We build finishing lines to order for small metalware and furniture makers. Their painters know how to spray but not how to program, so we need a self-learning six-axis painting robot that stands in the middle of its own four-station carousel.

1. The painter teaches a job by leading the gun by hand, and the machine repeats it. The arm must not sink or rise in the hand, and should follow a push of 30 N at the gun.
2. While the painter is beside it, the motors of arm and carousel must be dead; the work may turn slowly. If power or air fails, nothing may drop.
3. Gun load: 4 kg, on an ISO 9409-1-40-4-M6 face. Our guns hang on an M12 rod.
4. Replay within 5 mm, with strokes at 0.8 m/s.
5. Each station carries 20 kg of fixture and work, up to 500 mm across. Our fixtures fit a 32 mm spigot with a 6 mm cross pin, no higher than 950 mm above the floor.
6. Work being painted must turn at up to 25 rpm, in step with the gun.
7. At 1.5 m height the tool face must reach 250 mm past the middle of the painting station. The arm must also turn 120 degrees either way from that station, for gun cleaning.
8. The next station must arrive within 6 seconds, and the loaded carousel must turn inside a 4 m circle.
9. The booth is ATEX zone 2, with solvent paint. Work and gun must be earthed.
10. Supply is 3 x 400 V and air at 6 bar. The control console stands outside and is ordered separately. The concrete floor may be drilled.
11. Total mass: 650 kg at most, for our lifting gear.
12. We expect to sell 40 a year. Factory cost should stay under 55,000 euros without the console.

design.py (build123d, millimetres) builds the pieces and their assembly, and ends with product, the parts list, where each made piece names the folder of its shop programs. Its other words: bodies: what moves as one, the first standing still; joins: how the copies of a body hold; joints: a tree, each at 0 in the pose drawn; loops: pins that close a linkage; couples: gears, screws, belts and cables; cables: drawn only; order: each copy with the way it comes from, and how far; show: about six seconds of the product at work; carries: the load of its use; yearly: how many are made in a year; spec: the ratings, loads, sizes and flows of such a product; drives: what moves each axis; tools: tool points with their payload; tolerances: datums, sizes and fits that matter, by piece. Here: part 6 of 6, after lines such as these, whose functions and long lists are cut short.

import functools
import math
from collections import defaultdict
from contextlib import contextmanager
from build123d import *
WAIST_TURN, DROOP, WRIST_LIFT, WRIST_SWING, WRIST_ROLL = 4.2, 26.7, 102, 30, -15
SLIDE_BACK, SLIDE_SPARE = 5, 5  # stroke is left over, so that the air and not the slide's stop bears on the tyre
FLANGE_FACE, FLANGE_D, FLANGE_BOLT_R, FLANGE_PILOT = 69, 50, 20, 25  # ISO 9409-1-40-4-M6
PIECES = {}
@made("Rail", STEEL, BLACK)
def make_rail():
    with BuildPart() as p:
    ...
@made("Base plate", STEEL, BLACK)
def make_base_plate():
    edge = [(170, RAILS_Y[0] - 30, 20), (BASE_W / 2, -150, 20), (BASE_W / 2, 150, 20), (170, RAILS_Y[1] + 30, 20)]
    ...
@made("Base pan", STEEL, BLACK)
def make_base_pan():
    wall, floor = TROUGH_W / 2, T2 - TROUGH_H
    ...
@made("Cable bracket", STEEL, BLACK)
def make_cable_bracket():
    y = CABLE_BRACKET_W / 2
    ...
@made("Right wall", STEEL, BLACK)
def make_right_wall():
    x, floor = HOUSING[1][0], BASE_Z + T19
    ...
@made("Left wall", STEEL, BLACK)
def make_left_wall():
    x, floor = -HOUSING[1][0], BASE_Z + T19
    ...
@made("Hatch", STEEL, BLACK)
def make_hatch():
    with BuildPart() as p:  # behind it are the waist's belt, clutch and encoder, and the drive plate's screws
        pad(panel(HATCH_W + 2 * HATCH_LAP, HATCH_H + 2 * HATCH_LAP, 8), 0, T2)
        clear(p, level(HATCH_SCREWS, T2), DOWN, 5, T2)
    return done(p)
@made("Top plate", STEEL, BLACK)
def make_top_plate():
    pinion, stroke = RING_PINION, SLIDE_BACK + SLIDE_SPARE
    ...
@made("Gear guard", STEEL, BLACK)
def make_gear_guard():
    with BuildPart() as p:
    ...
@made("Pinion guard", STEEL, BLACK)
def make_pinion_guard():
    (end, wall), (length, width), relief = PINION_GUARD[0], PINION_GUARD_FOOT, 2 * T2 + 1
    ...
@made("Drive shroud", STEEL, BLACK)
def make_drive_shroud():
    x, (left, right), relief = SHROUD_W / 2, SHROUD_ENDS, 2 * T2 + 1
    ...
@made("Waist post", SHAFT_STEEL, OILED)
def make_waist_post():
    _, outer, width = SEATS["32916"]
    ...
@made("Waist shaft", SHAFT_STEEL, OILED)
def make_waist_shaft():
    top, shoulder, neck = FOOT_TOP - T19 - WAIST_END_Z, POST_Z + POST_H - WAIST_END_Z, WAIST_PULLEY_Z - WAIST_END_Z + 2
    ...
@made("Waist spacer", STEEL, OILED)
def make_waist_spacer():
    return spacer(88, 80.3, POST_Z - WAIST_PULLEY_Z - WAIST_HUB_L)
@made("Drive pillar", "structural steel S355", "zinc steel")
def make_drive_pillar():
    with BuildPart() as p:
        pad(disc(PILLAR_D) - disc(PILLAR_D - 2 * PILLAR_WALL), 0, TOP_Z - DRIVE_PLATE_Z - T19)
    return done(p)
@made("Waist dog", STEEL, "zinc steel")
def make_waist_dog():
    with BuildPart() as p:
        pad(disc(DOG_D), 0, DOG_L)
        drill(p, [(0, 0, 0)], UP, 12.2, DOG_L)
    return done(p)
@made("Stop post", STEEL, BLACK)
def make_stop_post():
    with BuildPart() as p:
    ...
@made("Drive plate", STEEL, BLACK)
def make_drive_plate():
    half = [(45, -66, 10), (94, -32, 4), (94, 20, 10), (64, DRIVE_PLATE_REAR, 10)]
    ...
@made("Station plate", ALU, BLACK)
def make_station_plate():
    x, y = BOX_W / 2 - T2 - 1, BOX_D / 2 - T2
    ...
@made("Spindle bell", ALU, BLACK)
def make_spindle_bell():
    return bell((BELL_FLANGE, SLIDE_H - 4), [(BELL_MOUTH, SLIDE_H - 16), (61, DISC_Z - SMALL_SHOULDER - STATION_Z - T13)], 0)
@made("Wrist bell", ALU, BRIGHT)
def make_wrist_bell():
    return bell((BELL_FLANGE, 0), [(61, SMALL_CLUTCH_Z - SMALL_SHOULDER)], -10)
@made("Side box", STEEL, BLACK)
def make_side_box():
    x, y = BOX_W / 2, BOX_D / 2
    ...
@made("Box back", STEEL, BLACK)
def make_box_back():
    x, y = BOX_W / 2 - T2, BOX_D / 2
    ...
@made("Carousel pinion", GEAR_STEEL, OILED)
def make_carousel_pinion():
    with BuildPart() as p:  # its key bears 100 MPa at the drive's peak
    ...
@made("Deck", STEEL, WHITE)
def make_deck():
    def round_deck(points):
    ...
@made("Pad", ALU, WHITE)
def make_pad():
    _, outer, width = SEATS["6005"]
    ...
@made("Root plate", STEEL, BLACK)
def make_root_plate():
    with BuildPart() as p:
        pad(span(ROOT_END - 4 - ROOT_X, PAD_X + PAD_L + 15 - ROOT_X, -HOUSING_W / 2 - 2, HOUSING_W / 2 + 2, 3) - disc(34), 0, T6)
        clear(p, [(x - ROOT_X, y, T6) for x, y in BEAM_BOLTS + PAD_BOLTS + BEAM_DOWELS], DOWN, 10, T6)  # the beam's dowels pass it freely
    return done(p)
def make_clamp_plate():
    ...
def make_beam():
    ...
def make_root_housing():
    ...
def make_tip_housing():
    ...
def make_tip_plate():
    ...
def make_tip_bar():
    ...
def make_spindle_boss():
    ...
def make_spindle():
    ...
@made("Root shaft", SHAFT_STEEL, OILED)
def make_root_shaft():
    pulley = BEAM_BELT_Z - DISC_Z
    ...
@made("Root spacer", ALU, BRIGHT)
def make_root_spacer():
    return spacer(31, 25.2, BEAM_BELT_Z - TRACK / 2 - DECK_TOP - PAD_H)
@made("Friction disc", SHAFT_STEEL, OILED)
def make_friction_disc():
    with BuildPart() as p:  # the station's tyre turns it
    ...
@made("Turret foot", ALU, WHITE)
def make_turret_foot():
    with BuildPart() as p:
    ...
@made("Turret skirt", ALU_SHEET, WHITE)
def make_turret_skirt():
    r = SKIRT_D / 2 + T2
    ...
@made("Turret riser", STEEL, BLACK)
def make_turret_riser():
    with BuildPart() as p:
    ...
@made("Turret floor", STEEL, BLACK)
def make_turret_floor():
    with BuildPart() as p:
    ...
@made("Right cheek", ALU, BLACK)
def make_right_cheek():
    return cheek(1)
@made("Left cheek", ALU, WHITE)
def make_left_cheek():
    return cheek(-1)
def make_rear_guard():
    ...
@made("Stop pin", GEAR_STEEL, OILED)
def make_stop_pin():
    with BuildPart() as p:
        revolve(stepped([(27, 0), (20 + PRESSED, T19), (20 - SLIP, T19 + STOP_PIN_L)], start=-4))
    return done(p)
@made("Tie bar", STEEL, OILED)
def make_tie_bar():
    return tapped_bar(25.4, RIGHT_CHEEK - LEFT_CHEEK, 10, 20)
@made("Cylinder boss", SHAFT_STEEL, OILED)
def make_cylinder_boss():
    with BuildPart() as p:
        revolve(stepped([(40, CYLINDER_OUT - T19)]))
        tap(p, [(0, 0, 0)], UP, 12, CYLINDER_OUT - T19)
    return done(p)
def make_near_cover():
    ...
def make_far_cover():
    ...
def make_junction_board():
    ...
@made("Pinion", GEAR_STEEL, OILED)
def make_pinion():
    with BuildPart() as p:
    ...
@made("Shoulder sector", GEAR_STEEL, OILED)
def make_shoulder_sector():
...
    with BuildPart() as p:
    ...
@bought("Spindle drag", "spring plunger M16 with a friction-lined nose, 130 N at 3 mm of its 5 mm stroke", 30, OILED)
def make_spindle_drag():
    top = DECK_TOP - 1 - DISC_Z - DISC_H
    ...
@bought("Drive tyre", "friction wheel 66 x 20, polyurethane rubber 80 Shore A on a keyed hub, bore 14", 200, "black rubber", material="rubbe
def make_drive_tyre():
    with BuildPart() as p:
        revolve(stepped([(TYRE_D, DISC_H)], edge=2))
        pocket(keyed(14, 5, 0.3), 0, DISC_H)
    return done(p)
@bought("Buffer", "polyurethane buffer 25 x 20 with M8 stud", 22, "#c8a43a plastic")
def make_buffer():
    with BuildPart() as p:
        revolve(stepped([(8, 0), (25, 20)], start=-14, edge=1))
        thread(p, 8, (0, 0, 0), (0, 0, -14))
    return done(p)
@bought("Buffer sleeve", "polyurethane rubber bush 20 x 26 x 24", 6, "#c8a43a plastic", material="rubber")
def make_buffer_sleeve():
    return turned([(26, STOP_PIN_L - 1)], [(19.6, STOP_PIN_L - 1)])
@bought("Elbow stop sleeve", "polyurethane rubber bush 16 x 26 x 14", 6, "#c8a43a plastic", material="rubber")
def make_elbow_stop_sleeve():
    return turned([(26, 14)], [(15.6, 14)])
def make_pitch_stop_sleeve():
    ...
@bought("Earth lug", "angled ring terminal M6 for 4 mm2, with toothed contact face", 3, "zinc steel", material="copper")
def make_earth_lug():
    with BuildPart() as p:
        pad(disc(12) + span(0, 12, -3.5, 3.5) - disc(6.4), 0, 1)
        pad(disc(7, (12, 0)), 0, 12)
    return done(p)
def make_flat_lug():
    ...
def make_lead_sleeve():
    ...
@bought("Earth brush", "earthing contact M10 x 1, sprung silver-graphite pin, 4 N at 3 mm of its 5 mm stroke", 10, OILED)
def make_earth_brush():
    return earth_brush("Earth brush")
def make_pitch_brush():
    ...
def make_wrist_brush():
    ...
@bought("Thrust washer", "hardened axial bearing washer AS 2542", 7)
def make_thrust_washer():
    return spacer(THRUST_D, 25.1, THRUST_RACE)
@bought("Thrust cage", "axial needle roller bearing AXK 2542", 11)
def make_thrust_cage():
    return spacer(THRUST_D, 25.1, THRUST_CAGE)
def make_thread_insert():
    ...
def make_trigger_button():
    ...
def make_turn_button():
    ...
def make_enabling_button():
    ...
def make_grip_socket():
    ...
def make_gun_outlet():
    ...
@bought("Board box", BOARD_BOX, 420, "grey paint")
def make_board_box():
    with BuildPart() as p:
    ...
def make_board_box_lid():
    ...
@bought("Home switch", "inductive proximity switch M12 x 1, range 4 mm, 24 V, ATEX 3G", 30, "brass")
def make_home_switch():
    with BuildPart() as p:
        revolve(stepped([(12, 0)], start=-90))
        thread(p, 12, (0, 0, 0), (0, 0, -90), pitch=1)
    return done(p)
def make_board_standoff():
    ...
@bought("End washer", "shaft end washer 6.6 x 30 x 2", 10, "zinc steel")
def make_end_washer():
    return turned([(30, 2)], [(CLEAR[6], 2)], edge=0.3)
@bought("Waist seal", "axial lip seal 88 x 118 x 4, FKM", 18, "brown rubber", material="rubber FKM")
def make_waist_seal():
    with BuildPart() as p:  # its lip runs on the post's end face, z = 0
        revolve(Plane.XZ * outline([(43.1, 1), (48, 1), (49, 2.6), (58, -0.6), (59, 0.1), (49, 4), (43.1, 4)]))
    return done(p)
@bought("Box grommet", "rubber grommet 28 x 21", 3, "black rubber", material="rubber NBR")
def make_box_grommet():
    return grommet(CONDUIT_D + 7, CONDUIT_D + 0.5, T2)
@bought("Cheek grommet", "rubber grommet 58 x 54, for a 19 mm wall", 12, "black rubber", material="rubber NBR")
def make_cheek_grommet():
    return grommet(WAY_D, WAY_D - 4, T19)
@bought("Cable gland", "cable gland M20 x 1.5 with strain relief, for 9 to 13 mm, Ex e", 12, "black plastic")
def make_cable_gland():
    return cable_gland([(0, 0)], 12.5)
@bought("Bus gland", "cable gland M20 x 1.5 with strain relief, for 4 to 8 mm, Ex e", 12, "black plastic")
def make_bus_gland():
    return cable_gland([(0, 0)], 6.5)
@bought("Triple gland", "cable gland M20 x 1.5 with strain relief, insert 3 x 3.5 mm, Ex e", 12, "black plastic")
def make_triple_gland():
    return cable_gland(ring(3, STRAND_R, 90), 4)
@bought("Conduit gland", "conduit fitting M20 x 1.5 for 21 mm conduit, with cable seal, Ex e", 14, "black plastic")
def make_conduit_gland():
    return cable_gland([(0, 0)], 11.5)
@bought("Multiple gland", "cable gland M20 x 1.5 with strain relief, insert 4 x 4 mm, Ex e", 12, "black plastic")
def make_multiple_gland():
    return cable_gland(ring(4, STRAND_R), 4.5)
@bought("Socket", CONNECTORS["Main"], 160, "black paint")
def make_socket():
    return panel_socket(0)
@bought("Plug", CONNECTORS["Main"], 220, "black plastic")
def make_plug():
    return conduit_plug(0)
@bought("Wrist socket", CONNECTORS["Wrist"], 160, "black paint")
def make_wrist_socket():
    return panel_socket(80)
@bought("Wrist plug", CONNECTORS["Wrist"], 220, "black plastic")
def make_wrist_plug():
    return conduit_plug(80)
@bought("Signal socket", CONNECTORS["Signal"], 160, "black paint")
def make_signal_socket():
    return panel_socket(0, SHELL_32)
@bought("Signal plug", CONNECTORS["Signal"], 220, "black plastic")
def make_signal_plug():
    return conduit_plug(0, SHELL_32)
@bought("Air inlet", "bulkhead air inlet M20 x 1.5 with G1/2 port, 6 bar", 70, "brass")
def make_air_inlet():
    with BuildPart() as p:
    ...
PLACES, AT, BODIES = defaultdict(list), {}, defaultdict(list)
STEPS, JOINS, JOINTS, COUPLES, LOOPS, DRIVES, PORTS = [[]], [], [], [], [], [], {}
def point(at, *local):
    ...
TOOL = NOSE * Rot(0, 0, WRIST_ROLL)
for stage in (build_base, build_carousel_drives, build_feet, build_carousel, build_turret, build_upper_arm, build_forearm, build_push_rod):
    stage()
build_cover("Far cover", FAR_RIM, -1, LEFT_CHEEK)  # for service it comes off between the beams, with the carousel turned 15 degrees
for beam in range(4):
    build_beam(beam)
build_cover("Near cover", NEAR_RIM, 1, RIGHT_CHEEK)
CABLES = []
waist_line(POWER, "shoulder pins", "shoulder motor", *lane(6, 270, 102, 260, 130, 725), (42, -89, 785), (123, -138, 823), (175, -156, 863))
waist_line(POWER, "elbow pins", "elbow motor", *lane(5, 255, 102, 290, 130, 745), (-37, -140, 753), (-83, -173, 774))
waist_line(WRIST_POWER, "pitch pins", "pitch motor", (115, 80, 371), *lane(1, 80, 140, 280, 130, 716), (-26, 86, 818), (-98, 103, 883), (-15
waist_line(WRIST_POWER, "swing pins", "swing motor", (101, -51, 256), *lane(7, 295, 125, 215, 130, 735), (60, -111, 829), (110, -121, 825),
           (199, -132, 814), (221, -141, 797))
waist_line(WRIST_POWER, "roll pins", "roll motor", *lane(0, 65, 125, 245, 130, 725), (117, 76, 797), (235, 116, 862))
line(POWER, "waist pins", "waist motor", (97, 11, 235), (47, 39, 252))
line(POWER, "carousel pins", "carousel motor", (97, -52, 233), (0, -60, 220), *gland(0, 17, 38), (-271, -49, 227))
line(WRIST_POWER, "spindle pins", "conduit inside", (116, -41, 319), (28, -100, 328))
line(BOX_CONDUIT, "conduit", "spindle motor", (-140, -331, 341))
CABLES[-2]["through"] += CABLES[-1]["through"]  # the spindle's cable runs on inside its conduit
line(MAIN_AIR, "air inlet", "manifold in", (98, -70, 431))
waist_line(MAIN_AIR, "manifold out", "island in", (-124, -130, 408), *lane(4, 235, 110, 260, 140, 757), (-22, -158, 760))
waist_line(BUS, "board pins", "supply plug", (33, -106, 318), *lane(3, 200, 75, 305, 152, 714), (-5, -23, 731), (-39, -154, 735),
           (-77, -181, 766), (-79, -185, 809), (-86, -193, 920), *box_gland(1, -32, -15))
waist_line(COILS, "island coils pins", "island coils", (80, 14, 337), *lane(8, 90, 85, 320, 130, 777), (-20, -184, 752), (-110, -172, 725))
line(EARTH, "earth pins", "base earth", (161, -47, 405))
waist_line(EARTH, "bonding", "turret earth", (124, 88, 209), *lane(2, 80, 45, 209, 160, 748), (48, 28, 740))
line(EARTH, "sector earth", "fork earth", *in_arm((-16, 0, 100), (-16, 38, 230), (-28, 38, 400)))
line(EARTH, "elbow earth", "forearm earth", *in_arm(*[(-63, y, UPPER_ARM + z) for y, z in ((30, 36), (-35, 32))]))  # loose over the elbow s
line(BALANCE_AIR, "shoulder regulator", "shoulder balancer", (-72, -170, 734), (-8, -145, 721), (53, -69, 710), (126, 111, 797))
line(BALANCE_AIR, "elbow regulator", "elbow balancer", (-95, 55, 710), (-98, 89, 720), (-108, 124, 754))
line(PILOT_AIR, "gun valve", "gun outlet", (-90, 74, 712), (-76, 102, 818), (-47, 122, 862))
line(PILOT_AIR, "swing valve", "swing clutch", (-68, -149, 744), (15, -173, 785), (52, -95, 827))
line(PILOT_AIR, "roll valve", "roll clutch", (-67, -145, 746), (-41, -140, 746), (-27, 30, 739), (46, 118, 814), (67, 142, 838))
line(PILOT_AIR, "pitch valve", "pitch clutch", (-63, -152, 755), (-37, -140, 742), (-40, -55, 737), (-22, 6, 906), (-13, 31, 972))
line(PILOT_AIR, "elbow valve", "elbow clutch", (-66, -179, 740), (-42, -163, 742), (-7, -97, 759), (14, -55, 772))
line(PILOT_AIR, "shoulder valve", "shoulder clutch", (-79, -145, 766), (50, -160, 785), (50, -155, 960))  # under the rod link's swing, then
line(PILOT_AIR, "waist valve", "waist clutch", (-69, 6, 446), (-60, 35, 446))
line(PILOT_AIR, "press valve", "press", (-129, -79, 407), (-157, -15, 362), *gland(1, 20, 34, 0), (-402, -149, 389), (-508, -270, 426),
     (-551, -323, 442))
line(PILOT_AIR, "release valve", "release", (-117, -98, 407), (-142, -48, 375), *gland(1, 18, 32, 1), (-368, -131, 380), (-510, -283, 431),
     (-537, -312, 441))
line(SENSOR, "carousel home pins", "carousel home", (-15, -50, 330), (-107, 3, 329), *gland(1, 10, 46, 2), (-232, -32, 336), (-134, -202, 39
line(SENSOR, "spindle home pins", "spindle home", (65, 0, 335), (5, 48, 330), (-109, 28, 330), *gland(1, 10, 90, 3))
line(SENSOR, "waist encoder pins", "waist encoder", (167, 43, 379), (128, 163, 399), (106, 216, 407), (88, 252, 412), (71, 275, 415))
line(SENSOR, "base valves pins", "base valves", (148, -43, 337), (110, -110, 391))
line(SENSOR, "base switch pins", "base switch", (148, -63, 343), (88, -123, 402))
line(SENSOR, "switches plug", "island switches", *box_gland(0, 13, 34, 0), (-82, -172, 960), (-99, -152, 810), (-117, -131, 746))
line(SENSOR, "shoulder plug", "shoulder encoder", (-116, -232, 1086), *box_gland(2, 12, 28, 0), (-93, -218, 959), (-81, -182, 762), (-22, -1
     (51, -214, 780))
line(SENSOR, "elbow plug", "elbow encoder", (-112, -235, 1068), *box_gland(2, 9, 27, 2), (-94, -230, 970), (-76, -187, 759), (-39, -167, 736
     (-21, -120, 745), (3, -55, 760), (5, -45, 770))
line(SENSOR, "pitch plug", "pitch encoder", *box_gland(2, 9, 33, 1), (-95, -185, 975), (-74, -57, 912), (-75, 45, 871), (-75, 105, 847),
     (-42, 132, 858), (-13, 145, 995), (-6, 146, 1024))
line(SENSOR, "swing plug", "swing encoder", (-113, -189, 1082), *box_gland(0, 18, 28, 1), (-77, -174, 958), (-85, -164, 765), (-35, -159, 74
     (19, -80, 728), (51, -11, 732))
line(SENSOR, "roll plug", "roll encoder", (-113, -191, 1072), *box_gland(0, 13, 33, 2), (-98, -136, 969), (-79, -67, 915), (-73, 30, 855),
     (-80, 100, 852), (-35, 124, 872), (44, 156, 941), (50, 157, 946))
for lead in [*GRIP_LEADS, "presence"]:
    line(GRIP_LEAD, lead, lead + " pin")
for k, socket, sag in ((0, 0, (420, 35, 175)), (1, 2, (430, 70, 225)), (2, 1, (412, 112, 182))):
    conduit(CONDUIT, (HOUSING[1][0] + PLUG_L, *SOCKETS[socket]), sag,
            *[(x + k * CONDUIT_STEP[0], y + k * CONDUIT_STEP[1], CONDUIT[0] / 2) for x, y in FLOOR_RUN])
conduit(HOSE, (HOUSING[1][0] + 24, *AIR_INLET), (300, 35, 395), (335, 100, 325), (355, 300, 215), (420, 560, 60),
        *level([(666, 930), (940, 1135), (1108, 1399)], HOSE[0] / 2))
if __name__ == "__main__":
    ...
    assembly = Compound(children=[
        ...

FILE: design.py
        *[at * make_board_standoff() for at in PLACES["Board standoff"]],  # Board standoff
        *[at * make_junction_board() for at in PLACES["Junction board"]],  # Junction board
        *[at * make_cap_screw(3, 6) for at in PLACES["Cap screw 3x6"]],  # Cap screw 3x6
        *[at * make_board_box_lid() for at in PLACES["Board box lid"]],  # Board box lid
        *[at * make_rear_guard() for at in PLACES["Rear guard"]],  # Rear guard
        *[at * make_clinch_nut(5) for at in PLACES["Clinch nut 5"]],  # Clinch nut 5
        *[at * make_gun_outlet() for at in PLACES["Gun outlet"]],  # Gun outlet
        *[at * make_cap_screw(5, 25) for at in PLACES["Cap screw 5x25"]],  # Cap screw 5x25
        *[at * make_arm_foot() for at in PLACES["Arm foot"]],  # Arm foot
        *[at * make_cap_screw(8, 50) for at in PLACES["Cap screw 8x50"]],  # Cap screw 8x50
        *[at * make_upper_arm() for at in PLACES["Upper arm"]],  # Upper arm
        *[at * make_far_fork() for at in PLACES["Far fork"]],  # Far fork
        *[at * make_tensioner_hub() for at in PLACES["Tensioner hub"]],  # Tensioner hub
        *[at * make_tensioner_roller() for at in PLACES["Tensioner roller"]],  # Tensioner roller
        *[at * make_near_fork() for at in PLACES["Near fork"]],  # Near fork
        *[at * make_cap_screw(8, 45) for at in PLACES["Cap screw 8x45"]],  # Cap screw 8x45
        *[at * make_sunk_screw(6, 45) for at in PLACES["Sunk screw 6x45"]],  # Sunk screw 6x45
        *[at * make_flat_lug() for at in PLACES["Flat lug"]],  # Flat lug
        *[at * make_lead_sleeve() for at in PLACES["Lead sleeve"]],  # Lead sleeve
        *[at * make_arm_head() for at in PLACES["Arm head"]],  # Arm head
        *[at * make_washer(8) for at in PLACES["Washer 8"]],  # Washer 8
        *[at * make_cap_screw(8, 30) for at in PLACES["Cap screw 8x30"]],  # Cap screw 8x30
        *[at * make_elbow_cup_shield() for at in PLACES["Elbow cup shield"]],  # Elbow cup shield
        *[at * make_bearing_ring("32905", "inner") for at in PLACES["Bearing 32905 inner"]],  # Bearing 32905 inner
        *[at * make_bearing_ring("32905", "outer") for at in PLACES["Bearing 32905 outer"]],  # Bearing 32905 outer
        *[at * make_belt_pulley() for at in PLACES["Belt pulley"]],  # Belt pulley
        *[at * make_elbow_shaft() for at in PLACES["Elbow shaft"]],  # Elbow shaft
        *[at * make_elbow_cone_shield() for at in PLACES["Elbow cone shield"]],  # Elbow cone shield
        *[at * make_elbow_spacer() for at in PLACES["Elbow spacer"]],  # Elbow spacer
        *[at * make_elbow_ring() for at in PLACES["Elbow ring"]],  # Elbow ring
        *[at * make_button_screw(5, 14) for at in PLACES["Button screw 5x14"]],  # Button screw 5x14
        *[at * make_upper_arm_belt() for at in PLACES["Upper arm belt"]],  # Upper arm belt
        *[at * make_middle_arm_belt() for at in PLACES["Middle arm belt"]],  # Middle arm belt
        *[at * make_forearm() for at in PLACES["Forearm"]],  # Forearm
        *[at * make_rod_tie() for at in PLACES["Rod tie"]],  # Rod tie
        *[at * make_roller_bar() for at in PLACES["Roller bar"]],  # Roller bar
        *[at * make_roller_spacer() for at in PLACES["Roller spacer"]],  # Roller spacer
        *[at * make_bright_screw(6, 45) for at in PLACES["Bright screw 6x45"]],  # Bright screw 6x45
        *[at * make_stud_tensioner_hub() for at in PLACES["Stud tensioner hub"]],  # Stud tensioner hub
        *[at * make_stud_tensioner_roller() for at in PLACES["Stud tensioner roller"]],  # Stud tensioner roller
        *[at * make_lock_nut(8) for at in PLACES["Lock nut 8"]],  # Lock nut 8
        *[at * make_lock_nut(6) for at in PLACES["Lock nut 6"]],  # Lock nut 6
        *[at * make_rod_stud() for at in PLACES["Rod stud"]],  # Rod stud
        *[at * make_elbow_hub() for at in PLACES["Elbow hub"]],  # Elbow hub
        *[at * make_bearing_ring("6905", "inner") for at in PLACES["Bearing 6905 inner"]],  # Bearing 6905 inner
        *[at * make_bearing_ring("6905", "outer") for at in PLACES["Bearing 6905 outer"]],  # Bearing 6905 outer
        *[at * make_bright_screw(5, 16) for at in PLACES["Bright screw 5x16"]],  # Bright screw 5x16
        *[at * make_button_screw(6, 10) for at in PLACES["Button screw 6x10"]],  # Button screw 6x10
        *[at * make_elbow_washer() for at in PLACES["Elbow washer"]],  # Elbow washer
        *[at * make_elbow_nut() for at in PLACES["Elbow nut"]],  # Elbow nut
        *[at * make_wrist_block() for at in PLACES["Wrist block"]],  # Wrist block
        *[at * make_bearing_ring("6805", "inner") for at in PLACES["Bearing 6805 inner"]],  # Bearing 6805 inner
        *[at * make_bearing_ring("6805", "outer") for at in PLACES["Bearing 6805 outer"]],  # Bearing 6805 outer
        *[at * make_swing_gear() for at in PLACES["Swing gear"]],  # Swing gear

        *[at * make_roll_drive_gear() for at in PLACES["Roll drive gear"]],  # Roll drive gear
        *[at * make_bearing_ring("6801", "inner") for at in PLACES["Bearing 6801 inner"]],  # Bearing 6801 inner
        *[at * make_bearing_ring("6801", "outer") for at in PLACES["Bearing 6801 outer"]],  # Bearing 6801 outer
        *[at * make_swing_spacer() for at in PLACES["Swing spacer"]],  # Swing spacer
        *[at * make_gear_ring() for at in PLACES["Gear ring"]],  # Gear ring
        *[at * make_block_spacer() for at in PLACES["Block spacer"]],  # Block spacer
        *[at * make_bearing_ring("6901", "inner") for at in PLACES["Bearing 6901 inner"]],  # Bearing 6901 inner
        *[at * make_bearing_ring("6901", "outer") for at in PLACES["Bearing 6901 outer"]],  # Bearing 6901 outer
        *[at * make_wrist_shaft() for at in PLACES["Wrist shaft"]],  # Wrist shaft
        *[at * make_spring_pin(4, 18) for at in PLACES["Spring pin 4x18"]],  # Spring pin 4x18
        *[at * make_pitch_pulley() for at in PLACES["Pitch pulley"]],  # Pitch pulley
        *[at * make_dowel(6, 24) for at in PLACES["Dowel 6x24"]],  # Dowel 6x24
        *[at * make_wrist_spacer() for at in PLACES["Wrist spacer"]],  # Wrist spacer
        *[at * make_neck_ring() for at in PLACES["Neck ring"]],  # Neck ring
        *[at * make_swing_pulley() for at in PLACES["Swing pulley"]],  # Swing pulley
        *[at * make_set_screw(5, 16) for at in PLACES["Set screw 5x16"]],  # Set screw 5x16
        *[at * make_roll_pulley() for at in PLACES["Roll pulley"]],  # Roll pulley
        *[at * make_spring_pin(4, 60) for at in PLACES["Spring pin 4x60"]],  # Spring pin 4x60
        *[at * make_dowel(4, 16) for at in PLACES["Dowel 4x16"]],  # Dowel 4x16
        *[at * make_wrist_neck() for at in PLACES["Wrist neck"]],  # Wrist neck
        *[at * make_neck_spacer() for at in PLACES["Neck spacer"]],  # Neck spacer
        *[at * make_stem_gear() for at in PLACES["Stem gear"]],  # Stem gear
        *[at * make_wrist_brush() for at in PLACES["Wrist brush"]],  # Wrist brush
        *[at * make_stem_spacer() for at in PLACES["Stem spacer"]],  # Stem spacer
        *[at * make_knuckle() for at in PLACES["Knuckle"]],  # Knuckle
        *[at * make_set_screw(6, 12) for at in PLACES["Set screw 6x12"]],  # Set screw 6x12
        *[at * make_roll_gear() for at in PLACES["Roll gear"]],  # Roll gear
        *[at * make_roll_shaft() for at in PLACES["Roll shaft"]],  # Roll shaft
        *[at * make_roll_nose() for at in PLACES["Roll nose"]],  # Roll nose
        *[at * make_nose_spacer() for at in PLACES["Nose spacer"]],  # Nose spacer
        *[at * make_tool_flange() for at in PLACES["Tool flange"]],  # Tool flange
        *[at * make_cap_screw(4, 60) for at in PLACES["Cap screw 4x60"]],  # Cap screw 4x60
        *[at * make_wrist_stop_hub() for at in PLACES["Wrist stop hub"]],  # Wrist stop hub
        *[at * make_bearing_ring("6001", "inner") for at in PLACES["Bearing 6001 inner"]],  # Bearing 6001 inner
        *[at * make_bearing_ring("6001", "outer") for at in PLACES["Bearing 6001 outer"]],  # Bearing 6001 outer
        *[at * make_pitch_stop_sleeve() for at in PLACES["Pitch stop sleeve"]],  # Pitch stop sleeve
        *[at * make_wrist_hub() for at in PLACES["Wrist hub"]],  # Wrist hub
        *[at * make_pitch_brush() for at in PLACES["Pitch brush"]],  # Pitch brush
        *[at * make_wrist_cap() for at in PLACES["Wrist cap"]],  # Wrist cap
        *[at * make_short_sleeve() for at in PLACES["Short sleeve"]],  # Short sleeve
        *[at * make_forearm_belt() for at in PLACES["Forearm belt"]],  # Forearm belt
        *[at * make_outer_forearm_belt() for at in PLACES["Outer forearm belt"]],  # Outer forearm belt
        *[at * make_forearm_belly() for at in PLACES["Forearm belly"]],  # Forearm belly
        *[at * make_bright_screw(5, 8) for at in PLACES["Bright screw 5x8"]],  # Bright screw 5x8
        *[at * make_gun_bracket() for at in PLACES["Gun bracket"]],  # Gun bracket
        *[at * make_thread_insert() for at in PLACES["Thread insert"]],  # Thread insert
        *[at * make_teaching_grip() for at in PLACES["Teaching grip"]],  # Teaching grip
        *[at * make_trigger_button() for at in PLACES["Trigger button"]],  # Trigger button
        *[at * make_enabling_button() for at in PLACES["Enabling button"]],  # Enabling button
        *[at * make_turn_button() for at in PLACES["Turn button"]],  # Turn button
        *[at * make_grip_socket() for at in PLACES["Grip socket"]],  # Grip socket
        *[at * make_crank_ring() for at in PLACES["Crank ring"]],  # Crank ring
        *[at * make_rod_link() for at in PLACES["Rod link"]],  # Rod link
        *[at * make_link_bearing_inner() for at in PLACES["Link bearing inner"]],  # Link bearing inner
        *[at * make_link_bearing_outer() for at in PLACES["Link bearing outer"]],  # Link bearing outer
        *[at * make_push_rod() for at in PLACES["Push rod"]],  # Push rod
        *[at * make_eye_bearing_inner() for at in PLACES["Eye bearing inner"]],  # Eye bearing inner
        *[at * make_eye_bearing_outer() for at in PLACES["Eye bearing outer"]],  # Eye bearing outer
        *[at * make_shoulder_screw(12, 20) for at in PLACES["Shoulder screw 12x20"]],  # Shoulder screw 12x20
        *[at * make_sunk_screw(8, 35) for at in PLACES["Sunk screw 8x35"]],  # Sunk screw 8x35
        *[at * make_far_cover() for at in PLACES["Far cover"]],  # Far cover
        *[at * make_button_screw(5, 12) for at in PLACES["Button screw 5x12"]],  # Button screw 5x12
        *[at * make_beam() for at in PLACES["Beam"]],  # Beam
        *[at * make_clamp_plate() for at in PLACES["Clamp plate"]],  # Clamp plate
        *[at * make_sunk_screw(5, 16) for at in PLACES["Sunk screw 5x16"]],  # Sunk screw 5x16
        *[at * make_dowel(8, 40) for at in PLACES["Dowel 8x40"]],  # Dowel 8x40
        *[at * make_cap_screw(10, 120) for at in PLACES["Cap screw 10x120"]],  # Cap screw 10x120
        *[at * make_cap_screw(6, 50) for at in PLACES["Cap screw 6x50"]],  # Cap screw 6x50
        *[at * make_tip_plate() for at in PLACES["Tip plate"]],  # Tip plate
        *[at * make_cap_screw(8, 20) for at in PLACES["Cap screw 8x20"]],  # Cap screw 8x20
        *[at * make_spindle_boss() for at in PLACES["Spindle boss"]],  # Spindle boss
        *[at * make_spindle() for at in PLACES["Spindle"]],  # Spindle
        *[at * make_spring_pin(6, 40) for at in PLACES["Spring pin 6x40"]],  # Spring pin 6x40
        *[at * make_beam_belt() for at in PLACES["Beam belt"]],  # Beam belt
        *[at * make_root_housing() for at in PLACES["Root housing"]],  # Root housing
        *[at * make_tip_housing() for at in PLACES["Tip housing"]],  # Tip housing
        *[at * make_tip_bar() for at in PLACES["Tip bar"]],  # Tip bar
        *[at * make_cap_screw(8, 16) for at in PLACES["Cap screw 8x16"]],  # Cap screw 8x16
        *[at * make_button_screw(5, 16) for at in PLACES["Button screw 5x16"]],  # Button screw 5x16
        *[at * make_near_cover() for at in PLACES["Near cover"]],  # Near cover
    ])

product = {
    "name": "Self-learning painting robot on a four-station carousel",
    "yearly": 40,
    "pieces": PIECES,
    "bodies": dict(BODIES),
    "joins": JOINS,
    "joints": JOINTS,
    "loops": LOOPS,
    "couples": COUPLES,  # each with the joints that carry it at rest; the controller makes up for their turns
    "drives": DRIVES,
    "tools": [{"on": "Tool flange-1", "at": point(TOOL, 0, 0, FLANGE_FACE), "payload_kg": 4}],

    # Supply rails; the console with its drives is a cabinet of its own
    #   3 x 400 V AC 16 A: mains, main switch, 16 A fuses, filter; two contactors in series feed drives 1 to 7, and two more the spindle's drive 8
    #   24 V DC 10 A: the console's power supply, for seven brakes (0.4 A each), the safety controller, the switches, and the junction board (fused 1 A)
    #   24 V DC, safety switched: outputs of the safety controller that cut both poles and test for shorts, one for each of the four dump valves'
    #     coils and one for the gun valve's (0.125 A each); no coil has another supply, and no coil's cable holds a core that stays live
    #   5 V DC 1 A: U1 on the junction board, for the five joint encoders in the turret (0.1 A each); the waist's comes from the console
    #   air, 6 bar: hose, inlet, base valves (waist clutch, station), valve island (five clutches, two balancers, gun outlet)
    # Each motor has one hybrid cable (3 phases, earth, 2 brake, 2 feedback) to a drive of its own; contacts bear 13 A
    #   drives 1, 2, 3 and 7 (2.5 A, 7.5 A peak, brake output): main socket, 32 of 37 contacts, 1 mm2 to the waist, shoulder, elbow and carousel servos
    #   drives 4, 5, 6 (brake output) and 8 (1.5 A, 4.5 A peak): wrist socket, 30 of 37 contacts, 0.75 mm2 to the pitch, swing, roll and spindle servos
    # Earth, 4 mm2: a large contact of the signal socket to a lug of its own on the base, and from a second lug up the waist to the turret
    #   the work: spindle, brush in its boss, screws, bare beam, dowels, deck, slewing gear ring, two brushes in the top plate
    #   the gun: bracket, dowel, flange, brushes in roll nose and wrist neck and on the pitch pulley, forearm, lead to the fork, lead to the shoulder
    #     sector, brush in the right cheek; no bearing or belt lies in either path, and each is tested for under 1 megohm
    # The signal socket carries 31 of 35 contacts
    #   junction board J1 (6): 24 V, RS-485, air good, vented; J3 to J7: joint encoders 2 to 6; J2: 24 V to the island's pressure switches, and back
    #     "air good" from the two balancers' switches in series, and "vented" from the clutch line's, which closes under 0.3 bar
    #   island coils (6): dump valves 1 and 2, gun; base valves (6): dump valves 1 and 2, station; the waist clutch line's "vented" switch (2)
    #   waist encoder on a second RS-485 line (4); two home switches on 24 V inputs (6); earth (1)
    # The grip's socket carries trigger, turn, two enabling channels and a presence loop on 10 of 12 poles; its lead to the console's zener barriers,
    # and the gun's paint hoses and pilot tube from the gun outlet, are fitted with the gun
    # A two-channel safety controller reads a key selector, the gate, both enabling channels, both "vented" switches, and stop buttons on the
    # console and in the booth; before each TEACH it opens each dump valve alone, and both lines must stay vented
    #   TEACH: the contactors of drives 1 to 7 stay open and their brakes are on; the gate may stand open; dump valves, gun valve and drive 8 are live
    #     only while the enabling button is held half way and the air is good; the tyre stays on, and the turn button runs the spindle at a safely
    #     limited 10 rpm; joint encoders, the spindle servo's encoder and the trigger are recorded on one clock, from the disc's home mark
    #   AUTO: all dump valves are cut; the contactors close only with the gate shut, the grip in its holder on the console, both clutch lines
    #     vented and the air good; a motor whose encoder parts from its joint's encoder (an open clutch) stops the robot; arm, spindle and
    #     trigger are replayed in step, and the home mark takes out the tyre's creep at each turn; within the joints' speed limits a path
    #     can be replayed at up to 2.5 times the speed at which it was led, so that work taught at 10 rpm turns at 25
    #   the wrist's belts bear no weight in TEACH and up to 6.7 Nm in AUTO, which winds them 1.8 degrees at 210 Nm/rad; on replay the controller adds
    #     torque / stiffness to each wrist angle, from the pose and the gun's mass and centre; each stiffness is measured with a test weight
    #   a stop button, or loss of power or air, in either mode: the contactors open, the gun shuts, and all six clutches close on braked motors
    # The arm's and the carousel's motors run only inside a fence with its gate shut: the slot between the covers, the elbow and the wrist are open
    "cables": CABLES,
    "order": STEPS[0],
    "show": [
        {"move": {"waist": -20, "shoulder": -12, "elbow": 13, "roll": -180 - WRIST_ROLL}, "seconds": 1},
        {"move": {"shoulder": -18, "elbow": 3, "pitch": 180, "swing": 180 - WRIST_SWING}, "seconds": 1},
        {"move": {"waist": -30, "shoulder": 2, "elbow": 18, "pitch": 145, "swing": 175, "spindle": 180}, "seconds": 1},
        {"move": {"waist": -10, "shoulder": -18, "elbow": 3, "pitch": 180, "swing": 125, "roll": -120, "spindle": 360}, "seconds": 1},
        {"move": {"station": SLIDE_BACK}, "seconds": 0.2},
        {"move": {"carousel": 90, "waist": -20, "shoulder": -25, "elbow": -10, "pitch": 200, "swing": 180 - WRIST_SWING}, "seconds": 4},
    ],
    "carries": [{"on": [f"Spindle-{k + 1}"], "newtons": 200} for k in range(4)] + [{"on": ["Gun bracket-1"], "newtons": 40}],
    "spec": {"grams": 580000, "volts": 400},
    "tolerances": {
        # Screwed together in the drill jig, these have their dowel holes reamed through in one pass; they are numbered and stay a set
        "together": [["Beam", "Clamp plate"], ["Shoulder sector", "Shoulder trunnion"], ["Crank", "Elbow sector"],
                     ["Elbow sector", "Crank trunnion"], ["Far fork", "Near fork"], ["Right cheek", "Turret floor"], ["Left cheek", "Turret floor"]],
    },
}
